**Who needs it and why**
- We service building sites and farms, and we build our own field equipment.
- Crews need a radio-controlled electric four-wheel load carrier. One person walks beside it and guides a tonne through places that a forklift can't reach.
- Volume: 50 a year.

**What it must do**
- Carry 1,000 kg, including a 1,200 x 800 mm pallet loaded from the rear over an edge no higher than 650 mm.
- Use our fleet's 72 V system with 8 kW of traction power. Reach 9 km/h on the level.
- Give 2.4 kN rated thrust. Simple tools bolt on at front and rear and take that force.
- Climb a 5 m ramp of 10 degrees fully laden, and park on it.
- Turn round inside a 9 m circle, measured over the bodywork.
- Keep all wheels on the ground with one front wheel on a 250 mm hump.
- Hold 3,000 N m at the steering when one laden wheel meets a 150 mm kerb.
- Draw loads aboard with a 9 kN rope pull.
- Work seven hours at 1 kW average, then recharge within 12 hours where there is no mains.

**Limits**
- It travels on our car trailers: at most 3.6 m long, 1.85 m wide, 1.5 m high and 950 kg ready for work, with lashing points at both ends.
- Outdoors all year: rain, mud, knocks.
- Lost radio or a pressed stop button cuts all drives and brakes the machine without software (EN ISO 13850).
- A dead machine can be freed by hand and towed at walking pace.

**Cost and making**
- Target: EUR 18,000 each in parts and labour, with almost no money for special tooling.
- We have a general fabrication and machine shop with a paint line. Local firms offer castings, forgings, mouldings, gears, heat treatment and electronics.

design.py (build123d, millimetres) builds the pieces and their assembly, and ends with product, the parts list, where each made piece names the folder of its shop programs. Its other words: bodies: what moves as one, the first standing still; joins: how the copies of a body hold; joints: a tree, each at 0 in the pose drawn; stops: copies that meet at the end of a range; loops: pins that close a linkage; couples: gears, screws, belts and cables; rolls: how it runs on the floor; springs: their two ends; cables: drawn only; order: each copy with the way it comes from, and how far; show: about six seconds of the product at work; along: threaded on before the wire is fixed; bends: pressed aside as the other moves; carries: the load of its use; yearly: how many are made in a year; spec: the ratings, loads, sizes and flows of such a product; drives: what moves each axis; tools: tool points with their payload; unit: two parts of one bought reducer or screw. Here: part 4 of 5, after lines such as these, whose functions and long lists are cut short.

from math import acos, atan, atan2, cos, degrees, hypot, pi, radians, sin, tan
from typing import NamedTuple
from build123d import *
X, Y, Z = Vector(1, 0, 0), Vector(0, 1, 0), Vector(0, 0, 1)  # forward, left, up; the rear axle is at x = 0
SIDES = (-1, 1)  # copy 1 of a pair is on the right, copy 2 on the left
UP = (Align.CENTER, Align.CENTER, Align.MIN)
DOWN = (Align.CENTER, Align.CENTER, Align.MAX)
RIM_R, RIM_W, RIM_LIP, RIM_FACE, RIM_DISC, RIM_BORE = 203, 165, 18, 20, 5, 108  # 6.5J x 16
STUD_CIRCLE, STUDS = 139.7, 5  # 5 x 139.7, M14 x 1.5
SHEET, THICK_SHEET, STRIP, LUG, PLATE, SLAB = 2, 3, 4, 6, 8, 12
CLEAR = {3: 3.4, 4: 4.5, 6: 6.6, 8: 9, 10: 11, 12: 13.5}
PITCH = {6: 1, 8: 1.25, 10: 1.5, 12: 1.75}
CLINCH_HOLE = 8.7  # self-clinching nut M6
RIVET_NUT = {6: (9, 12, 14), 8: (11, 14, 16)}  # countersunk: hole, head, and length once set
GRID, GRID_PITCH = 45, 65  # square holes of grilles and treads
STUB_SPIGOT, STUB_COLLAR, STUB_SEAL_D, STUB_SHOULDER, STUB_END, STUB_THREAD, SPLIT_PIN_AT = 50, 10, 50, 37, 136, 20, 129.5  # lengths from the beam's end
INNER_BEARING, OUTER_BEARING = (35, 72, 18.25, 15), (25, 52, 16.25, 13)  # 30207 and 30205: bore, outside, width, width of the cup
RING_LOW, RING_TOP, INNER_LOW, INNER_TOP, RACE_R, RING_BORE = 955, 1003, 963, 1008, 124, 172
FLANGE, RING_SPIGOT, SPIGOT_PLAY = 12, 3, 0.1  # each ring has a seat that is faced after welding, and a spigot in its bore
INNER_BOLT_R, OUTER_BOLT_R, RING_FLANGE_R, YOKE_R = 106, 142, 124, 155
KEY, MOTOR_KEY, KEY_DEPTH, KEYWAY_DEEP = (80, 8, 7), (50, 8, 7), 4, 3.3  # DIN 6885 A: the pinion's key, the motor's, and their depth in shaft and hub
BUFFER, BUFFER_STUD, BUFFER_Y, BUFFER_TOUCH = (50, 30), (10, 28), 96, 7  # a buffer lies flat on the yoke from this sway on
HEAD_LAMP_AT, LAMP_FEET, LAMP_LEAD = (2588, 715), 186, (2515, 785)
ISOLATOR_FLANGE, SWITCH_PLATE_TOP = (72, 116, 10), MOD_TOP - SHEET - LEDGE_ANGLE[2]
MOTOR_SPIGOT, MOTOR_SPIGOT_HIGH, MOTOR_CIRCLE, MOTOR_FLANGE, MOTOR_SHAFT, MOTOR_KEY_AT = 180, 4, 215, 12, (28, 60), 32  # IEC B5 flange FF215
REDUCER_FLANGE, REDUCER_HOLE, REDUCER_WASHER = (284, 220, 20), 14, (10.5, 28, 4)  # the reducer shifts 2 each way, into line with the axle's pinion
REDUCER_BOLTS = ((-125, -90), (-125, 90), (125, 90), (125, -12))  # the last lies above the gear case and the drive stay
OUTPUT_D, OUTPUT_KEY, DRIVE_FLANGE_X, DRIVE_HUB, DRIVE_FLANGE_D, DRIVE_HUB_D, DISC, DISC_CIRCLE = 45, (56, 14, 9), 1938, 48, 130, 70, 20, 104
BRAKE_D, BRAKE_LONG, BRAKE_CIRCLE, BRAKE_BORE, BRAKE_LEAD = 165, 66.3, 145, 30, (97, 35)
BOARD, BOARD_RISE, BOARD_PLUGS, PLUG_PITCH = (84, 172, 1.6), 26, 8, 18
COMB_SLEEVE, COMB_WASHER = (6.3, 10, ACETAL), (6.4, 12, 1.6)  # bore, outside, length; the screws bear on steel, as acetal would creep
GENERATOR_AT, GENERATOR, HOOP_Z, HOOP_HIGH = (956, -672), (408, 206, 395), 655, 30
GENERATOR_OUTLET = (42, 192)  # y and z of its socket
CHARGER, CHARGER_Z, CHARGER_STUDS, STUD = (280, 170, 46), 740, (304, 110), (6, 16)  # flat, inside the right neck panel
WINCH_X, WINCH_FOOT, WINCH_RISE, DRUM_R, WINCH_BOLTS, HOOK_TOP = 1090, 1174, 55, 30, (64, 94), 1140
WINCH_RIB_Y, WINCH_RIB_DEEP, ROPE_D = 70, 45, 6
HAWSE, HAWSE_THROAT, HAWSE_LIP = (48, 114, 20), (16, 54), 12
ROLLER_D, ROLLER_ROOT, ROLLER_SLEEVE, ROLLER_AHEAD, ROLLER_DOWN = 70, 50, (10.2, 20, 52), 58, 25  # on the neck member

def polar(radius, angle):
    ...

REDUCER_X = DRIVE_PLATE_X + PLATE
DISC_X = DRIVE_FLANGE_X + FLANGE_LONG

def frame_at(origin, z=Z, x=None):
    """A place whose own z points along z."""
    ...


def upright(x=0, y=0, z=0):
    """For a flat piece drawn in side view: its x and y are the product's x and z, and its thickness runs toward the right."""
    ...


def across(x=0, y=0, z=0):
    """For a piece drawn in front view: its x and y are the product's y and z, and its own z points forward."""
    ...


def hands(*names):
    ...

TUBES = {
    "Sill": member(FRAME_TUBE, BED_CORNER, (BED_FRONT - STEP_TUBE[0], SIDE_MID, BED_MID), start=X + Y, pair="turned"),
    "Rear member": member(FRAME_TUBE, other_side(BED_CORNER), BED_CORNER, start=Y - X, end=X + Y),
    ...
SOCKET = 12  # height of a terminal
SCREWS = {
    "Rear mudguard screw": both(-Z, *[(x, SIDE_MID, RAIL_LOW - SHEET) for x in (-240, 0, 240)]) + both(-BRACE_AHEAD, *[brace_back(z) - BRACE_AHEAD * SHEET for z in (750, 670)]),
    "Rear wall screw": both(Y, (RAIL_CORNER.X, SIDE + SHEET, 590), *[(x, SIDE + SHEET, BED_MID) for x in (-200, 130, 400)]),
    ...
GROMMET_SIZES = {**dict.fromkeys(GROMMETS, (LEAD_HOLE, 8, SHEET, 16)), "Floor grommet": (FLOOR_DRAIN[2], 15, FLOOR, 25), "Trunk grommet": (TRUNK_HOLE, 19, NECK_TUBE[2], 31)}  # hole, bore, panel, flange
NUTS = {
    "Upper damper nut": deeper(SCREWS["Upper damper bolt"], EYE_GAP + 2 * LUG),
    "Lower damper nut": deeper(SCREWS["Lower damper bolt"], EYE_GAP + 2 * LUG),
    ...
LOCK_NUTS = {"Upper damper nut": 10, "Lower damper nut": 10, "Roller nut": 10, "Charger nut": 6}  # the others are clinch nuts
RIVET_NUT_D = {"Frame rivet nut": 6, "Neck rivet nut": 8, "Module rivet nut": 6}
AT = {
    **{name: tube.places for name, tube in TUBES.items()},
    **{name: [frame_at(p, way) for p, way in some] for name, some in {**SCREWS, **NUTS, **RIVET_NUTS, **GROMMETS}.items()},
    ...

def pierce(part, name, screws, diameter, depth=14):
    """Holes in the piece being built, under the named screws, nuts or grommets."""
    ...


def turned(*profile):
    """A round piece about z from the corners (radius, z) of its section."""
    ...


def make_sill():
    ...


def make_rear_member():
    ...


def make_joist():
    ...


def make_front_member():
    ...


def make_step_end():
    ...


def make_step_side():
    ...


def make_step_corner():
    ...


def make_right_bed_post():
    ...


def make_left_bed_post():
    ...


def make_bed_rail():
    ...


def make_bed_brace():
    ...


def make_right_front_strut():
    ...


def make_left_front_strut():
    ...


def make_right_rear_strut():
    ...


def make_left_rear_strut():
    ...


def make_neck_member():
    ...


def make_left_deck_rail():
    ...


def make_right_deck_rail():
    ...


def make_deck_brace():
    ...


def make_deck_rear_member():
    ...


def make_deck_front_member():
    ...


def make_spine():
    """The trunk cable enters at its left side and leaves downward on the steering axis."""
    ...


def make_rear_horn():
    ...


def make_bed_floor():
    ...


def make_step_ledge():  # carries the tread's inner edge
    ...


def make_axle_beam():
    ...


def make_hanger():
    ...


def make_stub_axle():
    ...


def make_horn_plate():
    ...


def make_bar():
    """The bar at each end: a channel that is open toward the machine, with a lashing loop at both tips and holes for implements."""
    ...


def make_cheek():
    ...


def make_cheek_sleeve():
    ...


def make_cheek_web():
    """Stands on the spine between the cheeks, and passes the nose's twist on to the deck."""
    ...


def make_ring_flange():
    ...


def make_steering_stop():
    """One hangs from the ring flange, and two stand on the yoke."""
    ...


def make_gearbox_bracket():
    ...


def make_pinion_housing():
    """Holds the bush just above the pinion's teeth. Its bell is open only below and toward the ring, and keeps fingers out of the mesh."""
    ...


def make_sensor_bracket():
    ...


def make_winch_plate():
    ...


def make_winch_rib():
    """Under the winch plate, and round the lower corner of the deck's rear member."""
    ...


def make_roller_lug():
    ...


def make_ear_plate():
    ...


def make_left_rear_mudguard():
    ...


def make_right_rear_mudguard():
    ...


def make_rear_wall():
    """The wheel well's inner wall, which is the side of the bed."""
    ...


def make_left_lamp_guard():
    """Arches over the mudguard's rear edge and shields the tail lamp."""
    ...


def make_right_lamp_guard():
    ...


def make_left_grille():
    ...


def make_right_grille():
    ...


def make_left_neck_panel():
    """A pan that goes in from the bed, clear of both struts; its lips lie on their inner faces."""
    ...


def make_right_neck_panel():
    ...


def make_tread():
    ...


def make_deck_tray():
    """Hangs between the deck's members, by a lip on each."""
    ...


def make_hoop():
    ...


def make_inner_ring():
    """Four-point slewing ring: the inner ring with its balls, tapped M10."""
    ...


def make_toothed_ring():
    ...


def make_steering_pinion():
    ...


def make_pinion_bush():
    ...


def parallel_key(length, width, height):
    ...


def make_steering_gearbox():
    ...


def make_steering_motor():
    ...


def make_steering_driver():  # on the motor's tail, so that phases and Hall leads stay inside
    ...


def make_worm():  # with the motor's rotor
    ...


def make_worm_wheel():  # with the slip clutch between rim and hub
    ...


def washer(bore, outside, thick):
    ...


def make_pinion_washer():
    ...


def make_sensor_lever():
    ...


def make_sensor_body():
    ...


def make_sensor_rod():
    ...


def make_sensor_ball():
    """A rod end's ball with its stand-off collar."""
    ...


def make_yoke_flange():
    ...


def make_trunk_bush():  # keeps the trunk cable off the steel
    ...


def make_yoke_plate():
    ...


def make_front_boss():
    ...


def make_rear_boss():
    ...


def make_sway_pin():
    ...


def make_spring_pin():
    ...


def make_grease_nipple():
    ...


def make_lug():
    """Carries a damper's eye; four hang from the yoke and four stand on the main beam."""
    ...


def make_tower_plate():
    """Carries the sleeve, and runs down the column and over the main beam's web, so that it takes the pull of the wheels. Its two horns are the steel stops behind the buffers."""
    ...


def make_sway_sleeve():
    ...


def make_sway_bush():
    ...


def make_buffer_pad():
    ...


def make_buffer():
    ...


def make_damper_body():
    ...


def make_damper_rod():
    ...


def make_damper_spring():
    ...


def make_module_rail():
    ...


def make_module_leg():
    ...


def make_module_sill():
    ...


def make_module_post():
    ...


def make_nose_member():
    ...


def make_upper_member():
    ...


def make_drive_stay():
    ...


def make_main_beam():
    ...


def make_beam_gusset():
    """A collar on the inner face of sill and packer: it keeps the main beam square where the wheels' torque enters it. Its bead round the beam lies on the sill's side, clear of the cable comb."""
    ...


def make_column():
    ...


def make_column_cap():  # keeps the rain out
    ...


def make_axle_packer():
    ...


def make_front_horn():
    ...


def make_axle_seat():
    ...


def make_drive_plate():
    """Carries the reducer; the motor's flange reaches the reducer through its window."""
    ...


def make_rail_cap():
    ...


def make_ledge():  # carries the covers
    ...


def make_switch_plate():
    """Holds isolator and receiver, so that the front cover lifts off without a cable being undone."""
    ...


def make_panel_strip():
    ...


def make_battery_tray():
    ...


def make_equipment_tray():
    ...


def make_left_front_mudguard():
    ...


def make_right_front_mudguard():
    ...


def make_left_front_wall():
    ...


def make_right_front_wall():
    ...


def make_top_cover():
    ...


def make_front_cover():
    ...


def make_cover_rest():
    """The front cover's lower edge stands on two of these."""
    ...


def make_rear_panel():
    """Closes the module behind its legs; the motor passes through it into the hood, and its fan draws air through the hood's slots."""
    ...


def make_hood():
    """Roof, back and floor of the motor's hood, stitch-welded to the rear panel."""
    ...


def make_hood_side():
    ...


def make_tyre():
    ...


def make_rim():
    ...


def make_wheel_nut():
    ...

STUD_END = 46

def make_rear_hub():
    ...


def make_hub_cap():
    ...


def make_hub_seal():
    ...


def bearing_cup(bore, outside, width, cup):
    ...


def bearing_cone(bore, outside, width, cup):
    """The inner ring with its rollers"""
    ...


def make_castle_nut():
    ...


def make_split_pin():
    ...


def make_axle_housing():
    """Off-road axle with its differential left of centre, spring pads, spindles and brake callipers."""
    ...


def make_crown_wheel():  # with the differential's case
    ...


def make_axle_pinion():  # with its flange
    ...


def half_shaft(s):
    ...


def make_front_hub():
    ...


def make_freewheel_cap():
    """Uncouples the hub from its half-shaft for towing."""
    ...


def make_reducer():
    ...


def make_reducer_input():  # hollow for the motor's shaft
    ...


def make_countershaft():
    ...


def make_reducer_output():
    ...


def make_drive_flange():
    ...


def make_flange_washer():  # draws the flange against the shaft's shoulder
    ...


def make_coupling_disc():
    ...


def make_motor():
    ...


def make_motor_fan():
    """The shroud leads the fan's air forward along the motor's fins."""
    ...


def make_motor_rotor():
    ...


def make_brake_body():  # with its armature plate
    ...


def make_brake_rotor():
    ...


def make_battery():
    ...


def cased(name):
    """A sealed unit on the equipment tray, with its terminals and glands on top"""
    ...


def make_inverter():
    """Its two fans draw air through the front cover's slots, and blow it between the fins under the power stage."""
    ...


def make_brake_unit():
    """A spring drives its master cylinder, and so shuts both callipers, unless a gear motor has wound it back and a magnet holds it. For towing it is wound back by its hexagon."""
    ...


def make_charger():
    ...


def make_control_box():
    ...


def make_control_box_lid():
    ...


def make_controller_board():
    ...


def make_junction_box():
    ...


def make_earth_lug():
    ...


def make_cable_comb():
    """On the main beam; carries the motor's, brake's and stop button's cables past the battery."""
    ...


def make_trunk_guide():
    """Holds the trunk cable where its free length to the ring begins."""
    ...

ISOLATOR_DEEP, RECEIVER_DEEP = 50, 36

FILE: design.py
def make_isolator():
    with BuildPart() as isolator:
        with BuildSketch():
            RectangleRounded(*ISOLATOR_FLANGE[:2], 14)
        extrude(amount=ISOLATOR_FLANGE[2])
        Cylinder(30, ISOLATOR_DEEP, align=DOWN)
        Cylinder(28, 16, align=UP)
        Box(14, 60, 25, align=UP)
        with Locations((0, 0, -ISOLATOR_DEEP)), GridLocations(40, 0, 2, 1):
            Cylinder(6.5, SOCKET, align=DOWN)
        pierce(isolator, "Isolator", ["Isolator screw"], CLEAR[6])
    return isolator.part


def make_receiver():
    with BuildPart() as receiver:
        turned((0, -RECEIVER_DEEP), (5, -RECEIVER_DEEP), (5, -26), (26, -26), (26, 0), (6, 0), (6, LUG + 12), (0, LUG + 12))
    return receiver.part


def make_aerial():
    with BuildPart() as aerial:
        turned((6, 0), (10, 0), (10, 17), (5, 23), (4, 55), (0, 57), (0, 13), (6, 13))
    return aerial.part


def make_stop_button():
    with BuildPart() as body:
        turned((0, -13), (11, -13), (11, 0), (14.75, 0), (14.75, 11), (9.1, 11), (9.1, 5), (0, 5))
    return body.part


def make_stop_button_head():
    with BuildPart() as head:
        turned((0, 10), (9, 10), (9, 20), (20, 20), (20, 39), (0, 39))
        fillet(head.edges().sort_by(Axis.Z).filter_by(GeomType.CIRCLE)[-1], 9)
    return head.part


def make_stop_button_contacts():  # the fixing ring with its contact block
    with BuildPart() as block:
        turned((11, -SHEET), (11, -13), (0, -13), (0, -19), (14.5, -19), (14.5, -SHEET))
        with Locations((0, 0, -19)):
            Box(9.7, 38, 28, align=DOWN)
    return block.part


HEAD_LAMP, HEAD_LAMP_RISE = (44, 176, 34), 38


def make_head_lamp():
    deep, wide, high = HEAD_LAMP
    with BuildPart() as lamp:
        with BuildSketch(Plane.XZ) as section:
            with Locations((0, HEAD_LAMP_RISE)):
                Rectangle(deep, high)
            fillet(section.vertices().group_by(Axis.X)[0], 14)
        extrude(amount=wide / 2, both=True)
        with Locations((deep / 2, 0, HEAD_LAMP_RISE)):
            Box(8, wide - 12, high - 10, mode=Mode.SUBTRACT)
        with GridLocations(0, LAMP_FEET, 1, 2):
            Box(22, 14, 12, align=UP)
            Box(18, LAMP_FEET - wide + 0.2, HEAD_LAMP_RISE + 9, align=UP)
            Cylinder(3, 11, align=UP, mode=Mode.SUBTRACT)
        with Locations((0, 0, 10)):
            Cylinder(5, 12, align=UP)
        with Locations(across(deep / 2, 0, HEAD_LAMP_RISE)), GridLocations((wide - 28) / 3, high - 5, 4, 2):  # the bezel's screws
            Cylinder(2.2, 2, align=UP)
        for s in SIDES:
            with Locations(frame_at((0, s * (LAMP_FEET - wide / 2), HEAD_LAMP_RISE), Y * s)):  # the bolt that it tilts on
                Cylinder(5, 5, align=UP)
            with Locations(*[frame_at((15, s * wide / 2, HEAD_LAMP_RISE + dz), Y * s) for dz in (-11, 11)]):  # the end cap's screws
                Cylinder(2.75, 2, align=UP)
    return lamp.part


def make_head_lamp_lens():
    deep, wide, high = HEAD_LAMP
    with BuildPart() as lens:
        with Locations(across(deep / 2 - 4, 0, HEAD_LAMP_RISE)):
            Box(wide - 12, high - 10, 4, align=UP)
            with Locations((0, 0, 4)), GridLocations(26, 0, 6, 1):
                Cone(10, 6, 2, align=UP)
    return lens.part


def make_tail_lamp():
    with BuildPart() as lamp:
        with BuildSketch():
            RectangleRounded(156, 72, 10)
        extrude(amount=46)
        fillet(lamp.faces().sort_by(Axis.Z)[-1].edges(), 6)
        with Locations(frame_at((-78, 0, 22), -X)):
            Cylinder(6, 8, align=UP)
        pierce(lamp, "Tail lamp", ["Tail lamp screw"], 6, 14)
    return lamp.part


# ---------------------------------------------------------------- generator and winch
GENERATOR_SEAM = Plane((124, 0, 0), z_dir=(1, 0, -0.12))


def generator_shell():
    """The case from its feet to its shoulders."""
    long, wide, _ = GENERATOR
    with BuildPart() as shell:
        with BuildSketch(Plane.XZ) as side:
            Polygon((-long / 2, 8), (long / 2, 8), (long / 2, 302), (long / 2 - 44, 334), (44 - long / 2, 334), (-long / 2, 302), align=None)
            fillet(side.vertices(), 36)
        extrude(amount=wide / 2, both=True)
        fillet(shell.faces().filter_by(Axis.Y).edges(), 24)
    return shell.part


GENERATOR_CAP, GENERATOR_KNOB, GENERATOR_STARTER = (88, -56), (92, 236), (-140, 165)
GENERATOR_SCREWS = ((80, 46), (82, 170), (80, 292))  # y and z in the front cover


def make_generator():
    _, wide, high = GENERATOR
    outer = Plane.XZ.offset(wide / 2)
    with BuildPart() as case:
        add(generator_shell())
        split(bisect_by=GENERATOR_SEAM, keep=Keep.BOTTOM)
        with BuildSketch(Plane.XZ) as handle:
            Polygon((-182, 310), (158, 310), (104, high), (-116, high), align=None)
            fillet(handle.vertices().group_by(Axis.Y)[-1], 28)
            with Locations((-8, 353)):
                SlotOverall(186, 36, mode=Mode.SUBTRACT)
        extrude(amount=22, both=True)
        with Locations((-26, 0, 0)), GridLocations(3 * GRID_PITCH, 118, 2, 2):
            Cylinder(17, 12, align=UP)
        with BuildSketch(outer):
            with Locations(GENERATOR_STARTER):
                RectangleRounded(56, 92, 10)
            with Locations(GENERATOR_KNOB):
                RectangleRounded(64, 84, 10)
        extrude(amount=-14, mode=Mode.SUBTRACT)
        with BuildSketch(outer):  # seam of the service cover
            with Locations((-24, 166)):
                RectangleRounded(152, 244, 12)
                RectangleRounded(147, 239, 10, mode=Mode.SUBTRACT)
        extrude(amount=-2, mode=Mode.SUBTRACT)
        with BuildSketch(outer):  # the choke's slot and the case screws
            with Locations((-28, 272)):
                SlotOverall(84, 10)
            with Locations((-158, 44), (0, 40)):
                Circle(5)
        extrude(amount=-8, mode=Mode.SUBTRACT)
        with Locations(*[upright(x, -22, z) for x, z in ((-138, 346), (-76, 383), (64, 383), (118, 346))]):
            Cylinder(4, 12, mode=Mode.SUBTRACT)
        with Locations((*GENERATOR_CAP, 318)):
            Cylinder(36, 40, align=UP, mode=Mode.SUBTRACT)
    return case.part


def make_generator_front():
    """The black end cover with its socket, switches and air inlet."""
    end = Plane.YZ.offset(GENERATOR[0] / 2)
    with BuildPart() as cover:
        add(generator_shell())
        split(bisect_by=GENERATOR_SEAM, keep=Keep.TOP)
        with BuildSketch(end):
            with Locations((0, 200)):
                RectangleRounded(140, 116, 10)
            with Locations((0, 92)), GridLocations(72, 0, 2, 1):
                RectangleRounded(64, 72, 10)
        extrude(amount=-9, mode=Mode.SUBTRACT)
        with BuildSketch(end.offset(-9)):  # the mesh of both air inlets, and the display
            with Locations((0, 92)), GridLocations(72, 0, 2, 1), GridLocations(11, 13, 5, 5):
                Rectangle(8, 9)
            with Locations((-16, 214)):
                RectangleRounded(44, 26, 2)
        extrude(amount=-3, mode=Mode.SUBTRACT)
        with Locations(*[across(GENERATOR[0] / 2 - 24, s * y, z) for s in SIDES for y, z in GENERATOR_SCREWS]):  # the screws' wells
            Cylinder(6.5, 24, align=UP, mode=Mode.SUBTRACT)
        with BuildSketch(end.offset(-9)):
            with Locations(GENERATOR_OUTLET):
                Circle(25)
            with Locations((-56, 165), (-30, 165)):
                Rectangle(15, 24)
            with Locations((2, 165), (-56, 205), (-56, 222), (-56, 239), (0, 186)):
                Circle(6)
        extrude(amount=7)
        with BuildSketch(Plane.XZ.offset(GENERATOR[1] / 2)):  # grooves in the side
            with Locations((156, 68)), GridLocations(0, 17, 1, 4):
                Rectangle(40, 4)
        extrude(amount=-2, mode=Mode.SUBTRACT)
    return cover.part


def make_generator_cap():
    with BuildPart() as cap:
        with Locations((*GENERATOR_CAP, 318)):
            Cylinder(36, 26, align=UP)
            Cylinder(28, 58, align=UP)
            with Locations((0, 0, 40)), PolarLocations(28, 8):
                Cylinder(5, 18, align=UP)
    return cap.part


def make_generator_knob():
    with BuildPart() as knob:
        with Locations(frame_at((GENERATOR_KNOB[0], 14 - GENERATOR[1] / 2, GENERATOR_KNOB[1]), -Y)):
            Cylinder(25, 9, align=UP)
            Box(10, 48, 15, align=UP)
    return knob.part


def make_generator_starter():
    with BuildPart() as grip:
        with BuildSketch(Plane.XZ.offset(GENERATOR[1] / 2 - 14)):
            with Locations(GENERATOR_STARTER):
                RectangleRounded(34, 76, 10)
        extrude(amount=14)
    return grip.part


def make_winch():
    with BuildPart() as winch:
        with GridLocations(0, WINCH_BOLTS[1], 1, 2):
            Box(90, 16, 2 * WINCH_RISE - 8, align=UP)
        fillet(winch.edges().filter_by(Axis.Y).group_by(Axis.Z)[-1], 20)
        with Locations(frame_at((0, 50, WINCH_RISE), Y)):
            Cylinder(38, 122, align=UP)
            Cylinder(7, 122 + SOCKET, align=UP)
        with Locations(frame_at((0, -50, WINCH_RISE), -Y)):
            Cylinder(44, 52, align=UP)
            Cylinder(20, 78, align=UP)
        with Locations(*[frame_at((x, 0, WINCH_RISE + 34), Y) for x in (-32, 32)]):
            Cylinder(4, WINCH_BOLTS[1])
        with Locations(frame_at((0, 0, WINCH_RISE), Y)):
            Cylinder(12.05, 104, mode=Mode.SUBTRACT)
        pierce(winch, "Winch", ["Winch bolt"], 8, 22)
        pierce(winch, "Winch", ["Hawse screw"], 8, HAWSE[2] + 22)
    return winch.part


def make_winch_drum():
    with BuildPart() as drum:
        turned((0, -51.8), (12, -51.8), (12, -38.5), (41, -38.5), (41, -35), (DRUM_R - ROPE_D / 2, -35), (DRUM_R - ROPE_D / 2, 35), (41, 35), (41, 38.5), (12, 38.5), (12, 51.8), (0, 51.8))
    return drum.part


def make_hook():
    with BuildPart() as hook:
        with BuildSketch() as outline:
            Polygon((-11, 0), (-30, -62), (-8, -86), (26, -80), (34, -48), (24, -48), (16, -66), (-4, -68), (-10, -56), (11, -22), (11, 0), align=None)
            fillet(outline.vertices(), 4)
            with Locations((0, -12)):
                Circle(4.5, mode=Mode.SUBTRACT)
        extrude(amount=6, both=True)
    return hook.part


def make_hawse():
    with BuildPart() as hawse:
        with BuildSketch():
            RectangleRounded(*HAWSE[:2], 12)
            with Locations((WINCH_BOLTS[0] / 2 - DRUM_R, 0)):
                SlotOverall(*HAWSE_THROAT[::-1], rotation=90, mode=Mode.SUBTRACT)
        extrude(amount=-HAWSE[2])
        for k, radius in ((0, HAWSE_LIP), (-1, HAWSE_LIP / 2)):
            fillet(hawse.faces().sort_by(Axis.Z)[k].inner_wires()[0].edges(), radius)
        with GridLocations(0, WINCH_BOLTS[1], 1, 2):
            Hole(CLEAR[8] / 2)
    return hawse.part


def make_rope_roller():
    """Takes the rope under the neck member when it is led aft to a load on the bed."""
    bore, rim, half = (ROLLER_SLEEVE[1] + 0.1) / 2, ROLLER_D / 2, ROLLER_SLEEVE[2] / 2 - 0.5
    with BuildPart() as roller:
        with BuildSketch(Plane.XZ):
            with BuildLine():
                Polyline((rim, half - 3), (rim, half), (bore, half), (bore, -half), (rim, -half), (rim, 3 - half))
                ThreePointArc((rim, 3 - half), (ROLLER_ROOT / 2, 0), (rim, half - 3))
            make_face()
        revolve(axis=Axis.Z)
    return roller.part


# ---------------------------------------------------------------- standard fasteners
HEADS = {3: (5.6, 2.4, 0), 4: (7, 4, 0), 6: (10, 6, 10), 8: (13, 8, 13), 10: (16, 10, 16), 12: (18, 12, 18)}  # cap head's diameter and height, hexagon across flats

HEX_HIGH = {6: 4, 8: 5.3, 10: 6.4, 12: 7.5}


def screw(name):
    """ISO 7380 button head, ISO 4017 hexagon head, ISO 4762 cap head or ISO 7045 pan head, by its designation."""
    standard, size = name.split(" M")
    d, length = map(int, size.split("x"))
    head, high, flats = HEADS[d]
    with BuildPart() as piece:
        turned((0, -length), (0.4 * d, -length), (d / 2, 0.1 * d - length), (d / 2, 0), (0, 0))
        if standard == "ISO4017":
            high = HEX_HIGH[d]
            with BuildSketch():
                RegularPolygon(flats / 2, 6, major_radius=False)
            extrude(amount=high)
        else:
            if standard == "ISO7380":
                high = 0.55 * d
                turned((0, 0), (0.875 * d, 0), (0.875 * d, 0.08 * d), (0.72 * d, 0.3 * d), (0.42 * d, high), (0, high))
            else:
                Cylinder(head / 2, high, align=UP)
            with BuildSketch(Plane.XY.offset(high)):
                RegularPolygon(d / 3 if standard == "ISO7380" else 0.4 * d, 6, major_radius=False)
            extrude(amount=-high * 0.55, mode=Mode.SUBTRACT)
    return piece.part


def lock_nut(d):
    """ISO 7040"""
    flats, (hexagon, high) = HEADS[d][2], {6: (5.2, 7), 10: (8.4, 11.4)}[d]
    with BuildPart() as nut:
        with BuildSketch():
            RegularPolygon(flats / 2, 6, major_radius=False)
        extrude(amount=hexagon)
        Cylinder(0.46 * flats, high, align=UP)
        Hole(d / 2)
    return nut.part


def make_clinch_stud():
    """Its head is pressed flush into the panel's outer face."""
    with BuildPart() as stud:
        Cylinder(STUD[0] / 2, STUD[1], align=UP)
        chamfer(stud.edges().group_by(Axis.Z)[-1], 0.6)
    return stud.part


def make_clinch_nut():
    with BuildPart() as nut:
        turned((3, -0.9), (CLINCH_HOLE / 2, -0.9), (CLINCH_HOLE / 2, 0), (5.5, 0), (5.5, 4), (3, 4))
    return nut.part


def rivet_nut(d):
    hole, head, long = RIVET_NUT[d]
    with BuildPart() as nut:
        turned((head / 2, 0), (hole / 2, (hole - head) / 2), (hole / 2, -long), (d / 2, -long), (d / 2, -7), (d / 2 + 0.6, -7), (d / 2 + 0.6, 0))
    return nut.part


def grommet(name):
    hole, bore, panel, outside = GROMMET_SIZES[name]
    with BuildPart() as ring:
        with Locations((0, 0, 1), (0, 0, -panel - 1)):
            Cylinder(outside / 2, 2)
        fillet(ring.edges().filter_by(GeomType.CIRCLE), 0.8)
        Cylinder(hole / 2, panel, align=DOWN)
        Hole(bore / 2)
    return ring.part


FASTENERS = {
    **dict.fromkeys(SCREWS, "ISO7380 M6x16"),
    **dict.fromkeys(("Lamp guard screw", "Guard tab screw", "Hood screw"), "ISO7380 M6x10"),
    **dict.fromkeys(("Tail lamp screw", "Head lamp screw", "Junction screw"), "ISO7380 M6x12"),
    **dict.fromkeys(("Rear bar bolt", "Front bar bolt"), "ISO4017 M8x16"),
    **dict.fromkeys(("Ear bolt", "Hoop bolt", "Winch bolt", "Pinion screw"), "ISO4017 M8x20"),
    **dict.fromkeys(("Inner ring screw", "Outer ring screw", "Reducer screw", "Flange screw", "Coupling screw"), "ISO4762 M10x30"),
    **dict.fromkeys(("Lever bolt", "Anchor bolt"), "ISO4017 M8x35"),
    **dict.fromkeys(("Upper damper bolt", "Lower damper bolt"), "ISO4017 M10x55"),
    "Flap screw": "ISO7380 M6x20", "Comb screw": "ISO7380 M6x25", "Cap bolt": "ISO4017 M6x12", "Battery bolt": "ISO4017 M6x20", "Frame earth screw": "ISO4762 M6x16", "Hawse screw": "ISO4762 M8x40", "Roller bolt": "ISO4017 M10x80",
    "Lever screw": "ISO4017 M10x20", "Gearbox screw": "ISO4762 M8x110", "Axle bolt": "ISO4017 M12x30", "Motor screw": "ISO4762 M12x30", "Brake screw": "ISO4762 M8x80", "Output screw": "ISO4017 M12x25",
    "Board screw": "ISO7045 M3x8", "Lid screw": "ISO4762 M4x12",
}


def copies(piece, name):
    return [place * piece for place in AT[name]]


def fitted(name):
    return copies(screw(FASTENERS[name]), name)


if __name__ == "__main__":
    assembly = Compound(children=[
        *copies(make_sill(), "Sill"),  # Sill
        *copies(make_rear_member(), "Rear member"),  # Rear member
        *copies(make_joist(), "Joist"),  # Joist
        *copies(make_front_member(), "Front member"),  # Front member
        *copies(make_step_end(), "Step end"),  # Step end
        *copies(make_step_side(), "Step side"),  # Step side
        *copies(make_step_corner(), "Step corner"),  # Step corner
        *copies(make_right_bed_post(), "Right bed post"),  # Right bed post
        *copies(make_left_bed_post(), "Left bed post"),  # Left bed post
        *copies(make_bed_rail(), "Bed rail"),  # Bed rail
        *copies(make_bed_brace(), "Bed brace"),  # Bed brace
        *copies(make_right_front_strut(), "Right front strut"),  # Right front strut
        *copies(make_left_front_strut(), "Left front strut"),  # Left front strut
        *copies(make_right_rear_strut(), "Right rear strut"),  # Right rear strut
        *copies(make_left_rear_strut(), "Left rear strut"),  # Left rear strut
        *copies(make_neck_member(), "Neck member"),  # Neck member
        *copies(make_left_deck_rail(), "Left deck rail"),  # Left deck rail
        *copies(make_right_deck_rail(), "Right deck rail"),  # Right deck rail
        *copies(make_deck_brace(), "Deck brace"),  # Deck brace
        *copies(make_deck_rear_member(), "Deck rear member"),  # Deck rear member
        *copies(make_deck_front_member(), "Deck front member"),  # Deck front member
        *copies(make_spine(), "Spine"),  # Spine
        *copies(make_rear_horn(), "Rear horn"),  # Rear horn
        *copies(make_module_rail(), "Module rail"),  # Module rail
        *copies(make_module_leg(), "Module leg"),  # Module leg
        *copies(make_module_sill(), "Module sill"),  # Module sill
        *copies(make_module_post(), "Module post"),  # Module post
        *copies(make_nose_member(), "Nose member"),  # Nose member
        *copies(make_upper_member(), "Upper member"),  # Upper member
        *copies(make_drive_stay(), "Drive stay"),  # Drive stay
        *copies(make_main_beam(), "Main beam"),  # Main beam
        *copies(make_column(), "Column"),  # Column
        *copies(make_axle_packer(), "Axle packer"),  # Axle packer
        *copies(make_front_horn(), "Front horn"),  # Front horn
        *copies(make_bed_floor(), "Bed floor"),  # Bed floor
        *copies(make_step_ledge(), "Step ledge"),  # Step ledge
        *copies(make_axle_beam(), "Axle beam"),  # Axle beam
        *copies(make_hanger(), "Hanger"),  # Hanger
        *copies(make_stub_axle(), "Stub axle"),  # Stub axle
        *copies(make_horn_plate(), "Rear horn plate"),  # Rear horn plate
        *copies(make_horn_plate(), "Front horn plate"),  # Front horn plate
        *copies(make_bar(), "Rear bar"),  # Rear bar
        *copies(make_bar(), "Front bar"),  # Front bar
        *copies(make_cheek(), "Cheek"),  # Cheek
        *copies(make_cheek_sleeve(), "Cheek sleeve"),  # Cheek sleeve
        *copies(make_cheek_web(), "Cheek web"),  # Cheek web
        *copies(make_ring_flange(), "Ring flange"),  # Ring flange
        *copies(make_steering_stop(), "Neck stop"),  # Neck stop
        *copies(make_gearbox_bracket(), "Gearbox bracket"),  # Gearbox bracket
        *copies(make_pinion_housing(), "Pinion housing"),  # Pinion housing
        *copies(make_sensor_bracket(), "Sensor bracket"),  # Sensor bracket
        *copies(make_winch_plate(), "Winch plate"),  # Winch plate
        *copies(make_winch_rib(), "Winch rib"),  # Winch rib
        *copies(make_roller_lug(), "Roller lug"),  # Roller lug
        *copies(make_ear_plate(), "Ear plate"),  # Ear plate
        *copies(make_right_rear_mudguard(), "Right rear mudguard"),  # Right rear mudguard
        *copies(make_left_rear_mudguard(), "Left rear mudguard"),  # Left rear mudguard
        *copies(make_rear_wall(), "Rear wall"),  # Rear wall
        *copies(make_right_lamp_guard(), "Right lamp guard"),  # Right lamp guard
        *copies(make_left_lamp_guard(), "Left lamp guard"),  # Left lamp guard
        *copies(make_right_grille(), "Right grille"),  # Right grille
        *copies(make_left_grille(), "Left grille"),  # Left grille
        *copies(make_right_neck_panel(), "Right neck panel"),  # Right neck panel
        *copies(make_left_neck_panel(), "Left neck panel"),  # Left neck panel
        *copies(make_tread(), "Tread"),  # Tread
        *copies(make_deck_tray(), "Deck tray"),  # Deck tray
        *copies(make_hoop(), "Hoop"),  # Hoop
        *copies(make_tail_lamp(), "Tail lamp"),  # Tail lamp
        *copies(make_generator(), "Generator"),  # Generator
        *copies(make_generator_front(), "Generator front"),  # Generator front
        *copies(make_generator_cap(), "Generator cap"),  # Generator cap
        *copies(make_generator_knob(), "Generator knob"),  # Generator knob
        *copies(make_generator_starter(), "Generator starter"),  # Generator starter
        *copies(make_winch(), "Winch"),  # Winch
        *copies(make_winch_drum(), "Winch drum"),  # Winch drum
        *copies(make_hook(), "Hook"),  # Hook
        *copies(make_hawse(), "Hawse"),  # Hawse
        *copies(make_rope_roller(), "Rope roller"),  # Rope roller
        *copies(washer(*ROLLER_SLEEVE), "Roller sleeve"),  # Roller sleeve
        *copies(make_junction_box(), "Junction box"),  # Junction box
        *copies(make_earth_lug(), "Frame earth lug"),  # Frame earth lug
        *copies(make_charger(), "Charger"),  # Charger
        *copies(make_clinch_stud(), "Charger stud"),  # Charger stud
        *copies(make_tyre(), "Tyre"),  # Tyre
        *copies(make_rim(), "Rim"),  # Rim
        *copies(make_wheel_nut(), "Wheel nut"),  # Wheel nut
        *copies(make_rear_hub(), "Rear hub"),  # Rear hub
        *copies(make_hub_cap(), "Hub cap"),  # Hub cap
        *copies(make_hub_seal(), "Hub seal"),  # Hub seal
        *copies(bearing_cup(*INNER_BEARING), "Inner cup"),  # Inner cup
        *copies(bearing_cone(*INNER_BEARING), "Inner cone"),  # Inner cone
        *copies(bearing_cup(*OUTER_BEARING), "Outer cup"),  # Outer cup
        *copies(bearing_cone(*OUTER_BEARING), "Outer cone"),  # Outer cone
        *copies(washer(21, 37, 3), "Stub washer"),  # Stub washer
        *copies(make_castle_nut(), "Castle nut"),  # Castle nut
        *copies(make_split_pin(), "Split pin"),  # Split pin
        *copies(make_inner_ring(), "Inner ring"),  # Inner ring
        *copies(make_toothed_ring(), "Toothed ring"),  # Toothed ring
        *copies(make_steering_gearbox(), "Steering gearbox"),  # Steering gearbox
        *copies(make_steering_motor(), "Steering motor"),  # Steering motor
        *copies(make_steering_driver(), "Steering driver"),  # Steering driver
        *copies(make_worm(), "Worm"),  # Worm
        *copies(make_worm_wheel(), "Worm wheel"),  # Worm wheel
        *copies(make_steering_pinion(), "Steering pinion"),  # Steering pinion
        *copies(make_pinion_bush(), "Pinion bush"),  # Pinion bush
        *copies(parallel_key(*KEY), "Pinion key"),  # Pinion key
        *copies(make_pinion_washer(), "Pinion washer"),  # Pinion washer
        *copies(make_sensor_lever(), "Sensor lever"),  # Sensor lever
        *copies(make_sensor_body(), "Sensor body"),  # Sensor body
        *copies(make_sensor_rod(), "Sensor rod"),  # Sensor rod
        *copies(make_sensor_ball(), "Sensor ball"),  # Sensor ball
        *copies(make_yoke_flange(), "Yoke flange"),  # Yoke flange
        *copies(make_steering_stop(), "Yoke stop"),  # Yoke stop
        *copies(make_trunk_bush(), "Trunk bush"),  # Trunk bush
        *copies(make_yoke_plate(), "Yoke plate"),  # Yoke plate
        *copies(make_front_boss(), "Front boss"),  # Front boss
        *copies(make_rear_boss(), "Rear boss"),  # Rear boss
        *copies(make_sway_pin(), "Sway pin"),  # Sway pin
        *copies(make_spring_pin(), "Spring pin"),  # Spring pin
        *copies(make_grease_nipple(), "Grease nipple"),  # Grease nipple
        *copies(make_lug(), "Upper lug"),  # Upper lug
        *copies(make_lug(), "Lower lug"),  # Lower lug
        *copies(make_damper_body(), "Damper body"),  # Damper body
        *copies(make_damper_rod(), "Damper rod"),  # Damper rod
        *copies(make_damper_spring(), "Damper spring"),  # Damper spring
        *copies(make_beam_gusset(), "Beam gusset"),  # Beam gusset
        *copies(make_tower_plate(), "Tower plate"),  # Tower plate
        *copies(make_column_cap(), "Column cap"),  # Column cap
        *copies(make_sway_sleeve(), "Sway sleeve"),  # Sway sleeve
        *copies(make_sway_bush(), "Sway bush"),  # Sway bush
        *copies(make_buffer_pad(), "Buffer pad"),  # Buffer pad
        *copies(make_buffer(), "Buffer"),  # Buffer
        *copies(make_axle_seat(), "Axle seat"),  # Axle seat
        *copies(make_drive_plate(), "Drive plate"),  # Drive plate
        *copies(make_rail_cap(), "Rail cap"),  # Rail cap
        *copies(make_ledge(), "Ledge"),  # Ledge
        *copies(make_panel_strip(), "Panel strip"),  # Panel strip
        *copies(make_switch_plate(), "Switch plate"),  # Switch plate
        *copies(make_battery_tray(), "Battery tray"),  # Battery tray
        *copies(make_equipment_tray(), "Equipment tray"),  # Equipment tray
        *copies(make_axle_housing(), "Axle housing"),  # Axle housing
        *copies(make_crown_wheel(), "Crown wheel"),  # Crown wheel
        *copies(half_shaft(-1), "Right half-shaft"),  # Right half-shaft
        *copies(half_shaft(1), "Left half-shaft"),  # Left half-shaft
        *copies(make_axle_pinion(), "Axle pinion"),  # Axle pinion
        *copies(make_front_hub(), "Front hub"),  # Front hub
        *copies(make_freewheel_cap(), "Freewheel cap"),  # Freewheel cap
        *copies(make_reducer(), "Reducer"),  # Reducer
        *copies(washer(*REDUCER_WASHER), "Reducer washer"),  # Reducer washer
        *copies(make_reducer_input(), "Reducer input"),  # Reducer input
        *copies(make_countershaft(), "Countershaft"),  # Countershaft
        *copies(make_reducer_output(), "Reducer output"),  # Reducer output
        *copies(parallel_key(*OUTPUT_KEY), "Output key"),  # Output key
        *copies(make_drive_flange(), "Drive flange"),  # Drive flange
        *copies(make_flange_washer(), "Flange washer"),  # Flange washer
        *copies(make_coupling_disc(), "Coupling disc"),  # Coupling disc
        *copies(make_motor(), "Motor"),  # Motor
        *copies(make_motor_rotor(), "Motor rotor"),  # Motor rotor
        *copies(make_motor_fan(), "Motor fan"),  # Motor fan
        *copies(parallel_key(*MOTOR_KEY), "Motor key"),  # Motor key
        *copies(make_brake_body(), "Brake body"),  # Brake body
        *copies(make_brake_rotor(), "Brake rotor"),  # Brake rotor
        *copies(make_battery(), "Battery"),  # Battery
        *copies(make_brake_unit(), "Brake unit"),  # Brake unit
        *copies(cased("Winch driver"), "Winch driver"),  # Winch driver
        *copies(make_control_box(), "Control box"),  # Control box
        *copies(cased("Converter"), "Converter"),  # Converter
        *copies(cased("Fuse box"), "Fuse box"),  # Fuse box
        *copies(cased("Fuse holder"), "Fuse holder"),  # Fuse holder
        *copies(cased("Contactor"), "Contactor"),  # Contactor
        *copies(make_inverter(), "Inverter"),  # Inverter
        *copies(make_control_box_lid(), "Control box lid"),  # Control box lid
        *copies(make_controller_board(), "Controller board"),  # Controller board
        *copies(make_cable_comb(), "Cable comb"),  # Cable comb
        *copies(make_trunk_guide(), "Trunk guide"),  # Trunk guide
        *copies(washer(*COMB_SLEEVE), "Comb sleeve"),  # Comb sleeve
        *copies(washer(*COMB_WASHER), "Comb washer"),  # Comb washer
        *copies(make_isolator(), "Isolator"),  # Isolator
        *copies(make_receiver(), "Receiver"),  # Receiver
        *copies(make_aerial(), "Aerial"),  # Aerial
        *copies(make_stop_button(), "Stop button"),  # Stop button
        *copies(make_stop_button_head(), "Stop button head"),  # Stop button head
        *copies(make_stop_button_contacts(), "Stop button contacts"),  # Stop button contacts
        *copies(make_head_lamp(), "Head lamp"),  # Head lamp
        *copies(make_head_lamp_lens(), "Head lamp lens"),  # Head lamp lens
        *copies(make_right_front_mudguard(), "Right front mudguard"),  # Right front mudguard
        *copies(make_left_front_mudguard(), "Left front mudguard"),  # Left front mudguard
        *copies(make_right_front_wall(), "Right front wall"),  # Right front wall
        *copies(make_left_front_wall(), "Left front wall"),  # Left front wall
        *copies(make_top_cover(), "Top cover"),  # Top cover
        *copies(make_front_cover(), "Front cover"),  # Front cover
        *copies(make_cover_rest(), "Cover rest"),  # Cover rest
        *copies(make_rear_panel(), "Rear panel"),  # Rear panel
        *copies(make_hood(), "Hood"),  # Hood
        *copies(make_hood_side(), "Hood side"),  # Hood side
        *fitted("Rear mudguard screw"),  # Rear mudguard screw
        *fitted("Rear wall screw"),  # Rear wall screw
        *fitted("Flap screw"),  # Flap screw
        *fitted("Lamp guard screw"),  # Lamp guard screw
        *fitted("Guard tab screw"),  # Guard tab screw
        *fitted("Tail lamp screw"),  # Tail lamp screw
        *fitted("Grille screw"),  # Grille screw
        *fitted("Neck panel screw"),  # Neck panel screw
        *fitted("Tread screw"),  # Tread screw
        *fitted("Deck tray screw"),  # Deck tray screw
        *fitted("Ear bolt"),  # Ear bolt
        *fitted("Hoop bolt"),  # Hoop bolt
        *fitted("Rear bar bolt"),  # Rear bar bolt
        *fitted("Front bar bolt"),  # Front bar bolt
        *fitted("Winch bolt"),  # Winch bolt
        *fitted("Hawse screw"),  # Hawse screw
        *fitted("Roller bolt"),  # Roller bolt
        *fitted("Inner ring screw"),  # Inner ring screw
        *fitted("Outer ring screw"),  # Outer ring screw
        *fitted("Lever screw"),  # Lever screw
        *fitted("Gearbox screw"),  # Gearbox screw
        *fitted("Pinion screw"),  # Pinion screw
        *fitted("Lever bolt"),  # Lever bolt
        *fitted("Anchor bolt"),  # Anchor bolt
        *fitted("Junction screw"),  # Junction screw
        *fitted("Upper damper bolt"),  # Upper damper bolt
        *fitted("Lower damper bolt"),  # Lower damper bolt
        *fitted("Axle bolt"),  # Axle bolt
        *fitted("Reducer screw"),  # Reducer screw
        *fitted("Motor screw"),  # Motor screw
        *fitted("Brake screw"),  # Brake screw
        *fitted("Output screw"),  # Output screw
        *fitted("Flange screw"),  # Flange screw
        *fitted("Coupling screw"),  # Coupling screw
        *fitted("Battery bolt"),  # Battery bolt
        *fitted("Equipment screw"),  # Equipment screw
        *fitted("Board screw"),  # Board screw
        *fitted("Lid screw"),  # Lid screw
        *fitted("Front mudguard screw"),  # Front mudguard screw
        *fitted("Front wall screw"),  # Front wall screw
        *fitted("Cap bolt"),  # Cap bolt
        *fitted("Head lamp screw"),  # Head lamp screw
        *fitted("Top cover screw"),  # Top cover screw
        *fitted("Front cover screw"),  # Front cover screw
        *fitted("Rest screw"),  # Rest screw
        *fitted("Rear panel screw"),  # Rear panel screw
        *fitted("Hood screw"),  # Hood screw
        *fitted("Isolator screw"),  # Isolator screw
        *fitted("Comb screw"),  # Comb screw
        *fitted("Frame earth screw"),  # Frame earth screw
        *copies(lock_nut(LOCK_NUTS["Upper damper nut"]), "Upper damper nut"),  # Upper damper nut
        *copies(lock_nut(LOCK_NUTS["Lower damper nut"]), "Lower damper nut"),  # Lower damper nut
        *copies(lock_nut(LOCK_NUTS["Roller nut"]), "Roller nut"),  # Roller nut
        *copies(lock_nut(LOCK_NUTS["Charger nut"]), "Charger nut"),  # Charger nut
        *copies(make_clinch_nut(), "Lamp guard nut"),  # Lamp guard nut
        *copies(make_clinch_nut(), "Guard tab nut"),  # Guard tab nut
        *copies(make_clinch_nut(), "Cap nut"),  # Cap nut
        *copies(make_clinch_nut(), "Hood nut"),  # Hood nut
        *copies(rivet_nut(RIVET_NUT_D["Frame rivet nut"]), "Frame rivet nut"),  # Frame rivet nut
        *copies(rivet_nut(RIVET_NUT_D["Neck rivet nut"]), "Neck rivet nut"),  # Neck rivet nut
        *copies(rivet_nut(RIVET_NUT_D["Module rivet nut"]), "Module rivet nut"),  # Module rivet nut
        *copies(grommet("Neck grommet"), "Neck grommet"),  # Neck grommet
        *copies(grommet("Wall grommet"), "Wall grommet"),  # Wall grommet
        *copies(grommet("Mudguard grommet"), "Mudguard grommet"),  # Mudguard grommet
        *copies(grommet("Floor grommet"), "Floor grommet"),  # Floor grommet
        *copies(grommet("Trunk grommet"), "Trunk grommet"),  # Trunk grommet
    ])


# ---------------------------------------------------------------- the product
def xyz(v):
    return [round(c, 3) + 0.0 for c in Vector(v)]


def every(*names):
    """All copies of the named pieces, right and left where there are two hands; a name that ends in its number stands for that copy alone."""
    pieces = [own for name in names for own in (hands(name.lower()) if f"Left {name.lower()}" in AT else [name])]
    return [copy for name in pieces for copy in ([f"{name}-{k + 1}" for k in range(len(AT[name]))] if name in AT else [name])]


def share(k, parts, *names):
    """The k-th of so many equal shares of the copies of each named piece."""
    return [copy for name in names for i, copy in enumerate(every(name)) if i * parts // len(every(name)) == k]


def joined(how, name, *others):
    """Each copy of the piece to its own share of the copies of the others."""
    return [[a, b, how] for other in others for parts in [min(len(every(name)), len(every(other)))] for i, a in enumerate(every(name)) for j, b in enumerate(every(other))
            if i * parts // len(every(name)) == j * parts // len(every(other))]


def thread(d, pitch, start, end, male=False):
    return {"male": male, "d": d, "pitch": pitch, "from": xyz(start), "to": xyz(end)}


def tapped(name, screws, d, pitch, start, end):
    """The threads of a bought unit for the named screws, from start to end under their heads."""
    place, own = AT[name][0].inverse(), SCREWS[screws][:len(SCREWS[screws]) // len(AT[name])]
    return [thread(d, pitch, *[(place * Pos(point - way * depth)).position for depth in (start, end)]) for point, way in own]


GREY, RED, BLACK, BRIGHT, ALLOY = "#4a4e56 paint", "#d81e14 paint", "#141414 paint", "zinc steel", "aluminium"
S355, DC01 = "structural steel S355", "steel DC01"
FOLDERS = {"Rear horn plate": "horn_plate", "Front horn plate": "horn_plate", "Rear bar": "bar", "Front bar": "bar", "Upper lug": "lug", "Lower lug": "lug", "Neck stop": "steering_stop", "Yoke stop": "steering_stop"}


def made(material, finish, *names):
    return {name: {"folder": FOLDERS.get(name, name.lower().replace(" ", "_")), "material": material, "finish": finish} for name in names}


def bought(sold_as, *parts):
    """A bought unit from its parts: name, material, finish, grams and threads."""
    return {name: {"bought": sold_as, "material": material, "finish": finish, "grams": grams, **({"threads": threads} if threads else {})} for name, material, finish, grams, *threads in parts}


STUD_THREADS = [thread(14, 1.5, (*polar(STUD_CIRCLE / 2, 72 * k), RIM_FACE + 2), (*polar(STUD_CIRCLE / 2, 72 * k), STUD_END), True) for k in range(STUDS)]
FRAME_PIECES = ["Bed floor", "Step ledge", "Pinion housing", "Winch rib", "Switch plate", "Axle beam", "Hanger", "Rear horn plate", "Front horn plate", "Cheek", "Cheek sleeve", "Ring flange", "Gearbox bracket", "Sensor bracket", "Winch plate", "Yoke flange", "Yoke plate", "Front boss",
                "Rear boss", "Upper lug", "Lower lug", "Tower plate", "Sway sleeve", "Buffer pad", "Axle seat", "Drive plate", "Rail cap", "Ledge", "Panel strip", "Battery tray", "Equipment tray",
                "Cheek web", "Neck stop", "Yoke stop", "Column cap", "Roller lug", "Beam gusset", *TUBES]
WELDED = [*FRAME_PIECES, "Stub axle", "Rear panel", "Hood"]  # MIG, in jigs; coated after welding

PIECES = {
    **made(S355, GREY, *FRAME_PIECES, "Rear bar", "Front bar"),
    **made(S355, RED, "Ear plate", "Tread"),
    **made(DC01, GREY, "Hoop", "Cover rest", *hands("lamp guard")),
    **made(DC01, RED, *hands("rear mudguard", "grille", "neck panel", "front mudguard", "front wall"), "Rear wall", "Deck tray", "Top cover", "Front cover", "Rear panel", "Hood", "Hood side"),
    **made(S355, BRIGHT, "Sensor lever", "Pinion washer", "Flange washer"),
    **made("acetal (POM)", "black plastic", "Cable comb", "Trunk guide"),
    **made("alloy steel 42CrMo4", "steel", "Sway pin"),
    **made("alloy steel 42CrMo4", GREY, "Stub axle"),
    **made("steel C45", "blackened steel", "Drive flange"),
    **made("case-hardening steel 16MnCr5", "steel", "Steering pinion"),
    **made("FR4", "green", "Controller board"),
    **bought("wheel 6.5J x 16, 5 x 139.7, with mud tyre 225/75 R16", ("Tyre", "rubber", "black rubber", 15000), ("Rim", "steel", BLACK, 11000)),
    **bought("wheel nut M14 x 1.5", ("Wheel nut", "steel", "chrome", 45, thread(14, 1.5, (0, 0, 0), (0, 0, 20)))),
    **bought("trailer hub 900 kg, 5 x 139.7, with studs", ("Rear hub", "cast iron", BLACK, 3400, *STUD_THREADS)),
    **bought("grease cap 52", ("Hub cap", "steel", "chrome", 45)),
    **bought("shaft seal 50 x 72 x 8", ("Hub seal", "rubber NBR", "black rubber", 25)),
    **bought("taper roller bearing 30207", ("Inner cup", "steel", "steel", 106), ("Inner cone", "steel", "steel", 214)),
    **bought("taper roller bearing 30205", ("Outer cup", "steel", "steel", 50), ("Outer cone", "steel", "steel", 100)),
    "Stub washer": {"bought": "ISO7089 M20"},
    "Comb washer": {"bought": "ISO7089 M6"},
    "Charger stud": {"bought": "STUD M{}x{}".format(*STUD)},
    **bought("hardened clamping washer DIN 6340 M10, 28 x 4", ("Reducer washer", "steel", BRIGHT, 16)),
    **bought("distance sleeve 6.3 x 10 x 8", ("Comb sleeve", "steel", BRIGHT, 3)),
    **bought("castle nut DIN 935 M20 x 1.5", ("Castle nut", "steel", BRIGHT, 70, thread(STUB_THREAD, 1.5, (0, 0, 0), (0, 0, 22)))),
    **bought("split pin ISO 1234 4 x 36", ("Split pin", "steel", BRIGHT, 4)),  # its legs are bent over once it is in
    **bought("four-point ball slewing ring bearing, sealed, 42CrMo4, 106 teeth of module 3, induction-hardened to 55 HRC",
             ("Inner ring", "steel", "steel", 7500, *tapped("Inner ring", "Inner ring screw", 10, 1.5, FLANGE, 36)),
             ("Toothed ring", "steel", "steel", 9500, *[thread(10, 1.5, (*polar(OUTER_BOLT_R, a), 0), (*polar(OUTER_BOLT_R, a), RING_TOP - RING_LOW)) for a in range(15, 360, 30)])),
    **bought("wrapped composite bush 35 x 39 x 30", ("Pinion bush", "steel", "steel", 52)),
    **bought("flanged plain bush 50 x 55 x 14, flange 63, plastic", ("Trunk bush", "acetal (POM)", "black plastic", 11)),
    **bought("self-locking worm gearbox 075, 100:1, with slip clutch 500 N m, brushless motor 72 V 750 W, and its driver 40 A with CAN and potentiometer input, sealed IP65",
             ("Steering gearbox", "aluminium", ALLOY, 5400), ("Steering motor", "steel", BLACK, 3600), ("Steering driver", "aluminium", ALLOY, 600), ("Worm", "steel", "steel", 2300), ("Worm wheel", "phosphor bronze", "bronze", 3900)),
    **bought("parallel key DIN 6885 A 8 x 7 x 80", ("Pinion key", "steel", "steel", 34)),
    **bought("parallel key DIN 6885 A 8 x 7 x 50", ("Motor key", "steel", "steel", 21)),
    **bought("parallel key DIN 6885 A 14 x 9 x 56", ("Output key", "steel", "steel", 52)),
    **bought("linear potentiometer 5 k, stroke 350, with rod ends", ("Sensor body", "aluminium", BLACK, 480), ("Sensor rod", "steel", "chrome", 420), ("Sensor ball", "steel", "steel", 25)),
    **bought("spring pin ISO 8752 8 x 55", ("Spring pin", "spring steel", "blackened steel", 13)),
    **bought("grease nipple DIN 71412 A M8 x 1", ("Grease nipple", "steel", BRIGHT, 4.4, thread(8, 1, (0, 0, 0), (0, 0, -5.5), True))),
    **bought("flanged bronze bush 40 x 48 x 30", ("Sway bush", "phosphor bronze", "bronze", 180)),
    **bought("rubber buffer 50 x 30, 380 N/mm, M10 stud", ("Buffer", "rubber", "black rubber", 110, thread(BUFFER_STUD[0], 1.5, (0, 0, 0), (0, 0, -BUFFER_STUD[1]), True))),
    **bought("motorcycle coil-over damper, 380 between eyes, stroke 65, spring 45 N/mm, free length 200", ("Damper body", "steel", "chrome", 900), ("Damper rod", "steel", "chrome", 550), ("Damper spring", "spring steel", "chrome", 520)),
    **bought("off-road driven axle with bevel gearbox 37:8, differential, disc brakes and freewheel hubs",
             ("Axle housing", "cast iron", BLACK, 51000), ("Crown wheel", "steel", "steel", 10500), ("Axle pinion", "steel", "steel", 3200), ("Right half-shaft", "steel", "steel", 5300), ("Left half-shaft", "steel", "steel", 3400),
             ("Front hub", "cast iron", BLACK, 10500, *STUD_THREADS), ("Freewheel cap", "steel", BRIGHT, 1200)),
    **bought("two-stage helical reducer 9:1, 600 N m, flange B5", ("Reducer", "aluminium", ALLOY, 8500, *[thread(12, 1.75, (*polar(MOTOR_CIRCLE / 2, a), 0), (*polar(MOTOR_CIRCLE / 2, a), 19)) for a in range(45, 360, 90)],
                                                                   *[thread(10, 1.5, (*at, 0), (*at, REDUCER_FLANGE[2])) for at in REDUCER_BOLTS]),
             ("Reducer input", "steel", "steel", 1000), ("Countershaft", "steel", "steel", 4700), ("Reducer output", "steel", "steel", 6300, thread(12, 1.75, *[(0, 0, DISC_X - REDUCER_X - 1 - depth) for depth in (0, 28)]))),
    **bought("rubber coupling disc 600 N m with four tapped M10 inserts", ("Coupling disc", "rubber", "black rubber", 700, *[thread(10, 1.5, (*polar(DISC_CIRCLE / 2, a), 0), (*polar(DISC_CIRCLE / 2, a), DISC)) for a in range(0, 360, 90)])),
    **bought("permanent-magnet traction motor 72 V 8 kW 3000 rpm with encoder, thermistor, cast-iron brake shield, and fan 24 V 7 W 185 m3/h",
             ("Motor", "aluminium", ALLOY, 26000, *tapped("Motor", "Brake screw", 8, 1.25, BRAKE_LONG, 84)), ("Motor rotor", "steel", "steel", 12500), ("Motor fan", "steel", BLACK, 1300)),
    **bought("spring-applied brake 60 N m, 24 V 50 W, bore 30", ("Brake body", "steel", BRIGHT, 5220), ("Brake rotor", "steel", "steel", 580)),
    **bought("spring-applied hydraulic brake unit 80 bar with reservoir, released by 24 V 48 W or by hand, sealed IP65", ("Brake unit", "aluminium", ALLOY, 4500)),
    **bought("lithium iron phosphate battery 76.8 V 105 Ah, sealed IP67, with protection, manager, thermistors and handles", ("Battery", "steel", BLACK, 64000)),
    **bought("isolated charger 230 V 900 W for 24 cells, with mains fuse, residual-current breaker 30 mA and earth terminal, sealed IP67", ("Charger", "aluminium", ALLOY, 4000)),
    **bought("reversing motor driver 72 V 25 A with CAN, current limit and stall cut-out, sealed IP65", ("Winch driver", "aluminium", ALLOY, 600)),
    **bought("DC-DC converter 72 V to 24 V 10 A, fused, sealed IP67", ("Converter", "aluminium", ALLOY, 550)),
    **bought("fuse box, 12 ways, with cable glands, sealed IP67", ("Fuse box", "PA6-GF30", "black plastic", 650)),
    **bought("fuse holder with fuse 250 A 125 V DC and cover, sealed IP67", ("Fuse holder", "PA6-GF30", "black plastic", 200)),
    **bought("contactor 300 A, coil 24 V 12 W, with precharge resistor and terminal boots, sealed IP67", ("Contactor", "PA6-GF30", "black plastic", 450)),
    **bought("traction inverter 72 V 350 A with CAN, terminal cover, two fans and a 24 V fan output, sealed IP65", ("Inverter", "aluminium", ALLOY, 4400)),
    **bought("die-cast enclosure IP65 with lid and cable glands", ("Control box", "aluminium", ALLOY, 600, *tapped("Control box", "Board screw", 3, 0.5, BOARD[2], 10), *tapped("Control box", "Lid screw", 4, 0.7, THICK_SHEET, 16)),
             ("Control box lid", "aluminium", ALLOY, 190)),
    **bought("junction box IP65 with terminals and cable glands", ("Junction box", "PA6-GF30", "black plastic", 350)),
    **bought("battery isolator switch 300 A 120 V DC with terminal boots, sealed IP67", ("Isolator", "PA6-GF30", "black plastic", 350)),
    **bought("radio receiver 868 MHz 24 V with CAN, safety stop relay 6 A and stub aerial, sealed IP67", ("Receiver", "ABS", "black plastic", 70, thread(12, 1, (0, 0, 0), (0, 0, LUG + 12), True)), ("Aerial", "ABS", "black plastic", 15, thread(12, 1, (0, 0, 0), (0, 0, 13)))),
    **bought("emergency stop switch 22 mm, 40 mm head, twist release, normally closed, 24 V 6 A", ("Stop button", "PA6", "black plastic", 14, thread(22, 1.5, (0, 0, 0), (0, 0, -13), True)), ("Stop button head", "PA6", "red plastic", 15),
             ("Stop button contacts", "PA6", "black plastic", 21, thread(22, 1.5, (0, 0, -SHEET), (0, 0, -13)))),
    **bought("light bar, LED, 24 V 18 W", ("Head lamp", "aluminium", BLACK, 380, *tapped("Head lamp", "Head lamp screw", 6, 1, SHEET, 13)), ("Head lamp lens", "PC", "clear", 25)),
    **bought("tail lamp, LED, 24 V 3 W, with two brass inserts M6", ("Tail lamp", "acrylic", "#7a1410 plastic", 220, *tapped("Tail lamp", "Tail lamp screw", 6, 1, SHEET, 14))),
    **bought("copper tube lug 4 to 6 mm2, M6", ("Frame earth lug", "copper", "tin", 2.1)),
    **bought("suitcase petrol generator 230 V 1.2 kW with circuit breaker", ("Generator", "PP", "#d0202a plastic", 12000), ("Generator front", "PP", "black plastic", 800), ("Generator cap", "PP", "black plastic", 80), ("Generator knob", "PP", "black plastic", 20),
             ("Generator starter", "PP", "black plastic", 30)),
    **bought("winch 9 kN: planetary gear motor 72 V 750 W with drum, load brake and 6 mm synthetic rope of 30 kN",
             ("Winch", "steel", BLACK, 5200, *tapped("Winch", "Winch bolt", 8, 1.25, LUG, 22), *tapped("Winch", "Hawse screw", 8, 1.25, HAWSE[2] + LUG, HAWSE[2] + 22)), ("Winch drum", "steel", BRIGHT, 1600)),
    **bought("hawse fairlead for synthetic rope, polished, bolt centres 94", ("Hawse", "aluminium", ALLOY, 200)),
    **bought("rope roller 70 x 51, 15 kN, with plain bearing and axle sleeve for M10", ("Rope roller", "steel", BRIGHT, 900), ("Roller sleeve", "steel", BRIGHT, 95)),
    **bought("winch hook 1 t", ("Hook", "steel", BRIGHT, 200)),
    **{name: {"bought": f"rubber grommet for a {hole} mm hole, {hole} x {bore}, {panel} mm panel", "material": "rubber", "finish": "black rubber", "grams": hole / 10, "flexible": True} for name, (hole, bore, panel, _) in GROMMET_SIZES.items()},
    **{name: {"bought": f"countersunk blind rivet nut M{d}, grip 2.5 to 5, steel", "material": "steel", "finish": BRIGHT, "grams": 0.6 * d, "threads": [thread(d, PITCH[d], (0, 0, -7), (0, 0, -RIVET_NUT[d][2]))]}
       for name, d in RIVET_NUT_D.items()},
    **{name: {"bought": size, "finish": BRIGHT} for name, size in FASTENERS.items()},  # those without a lock nut go in with thread locker, which is not among the joins
    **{name: {"bought": f"ISO7040 M{LOCK_NUTS[name]}" if name in LOCK_NUTS else "CLINCH M6"} for name in NUTS},
}

YOKE_WELDMENT = ["Yoke flange", "Yoke stop", "Yoke plate", "Front boss", "Rear boss", "Upper lug"]
MODULE_WELDMENT = ["Module rail", "Module leg", "Module sill", "Module post", "Nose member", "Upper member", "Drive stay", "Main beam", "Column", "Column cap", "Axle packer", "Front horn", "Front horn plate", "Lower lug", "Tower plate", "Sway sleeve",
                   "Buffer pad", "Axle seat", "Drive plate", "Rail cap", "Ledge", "Switch plate", "Panel strip", "Battery tray", "Equipment tray", "Beam gusset"]
SIDE_NAMES = ("right", "left")
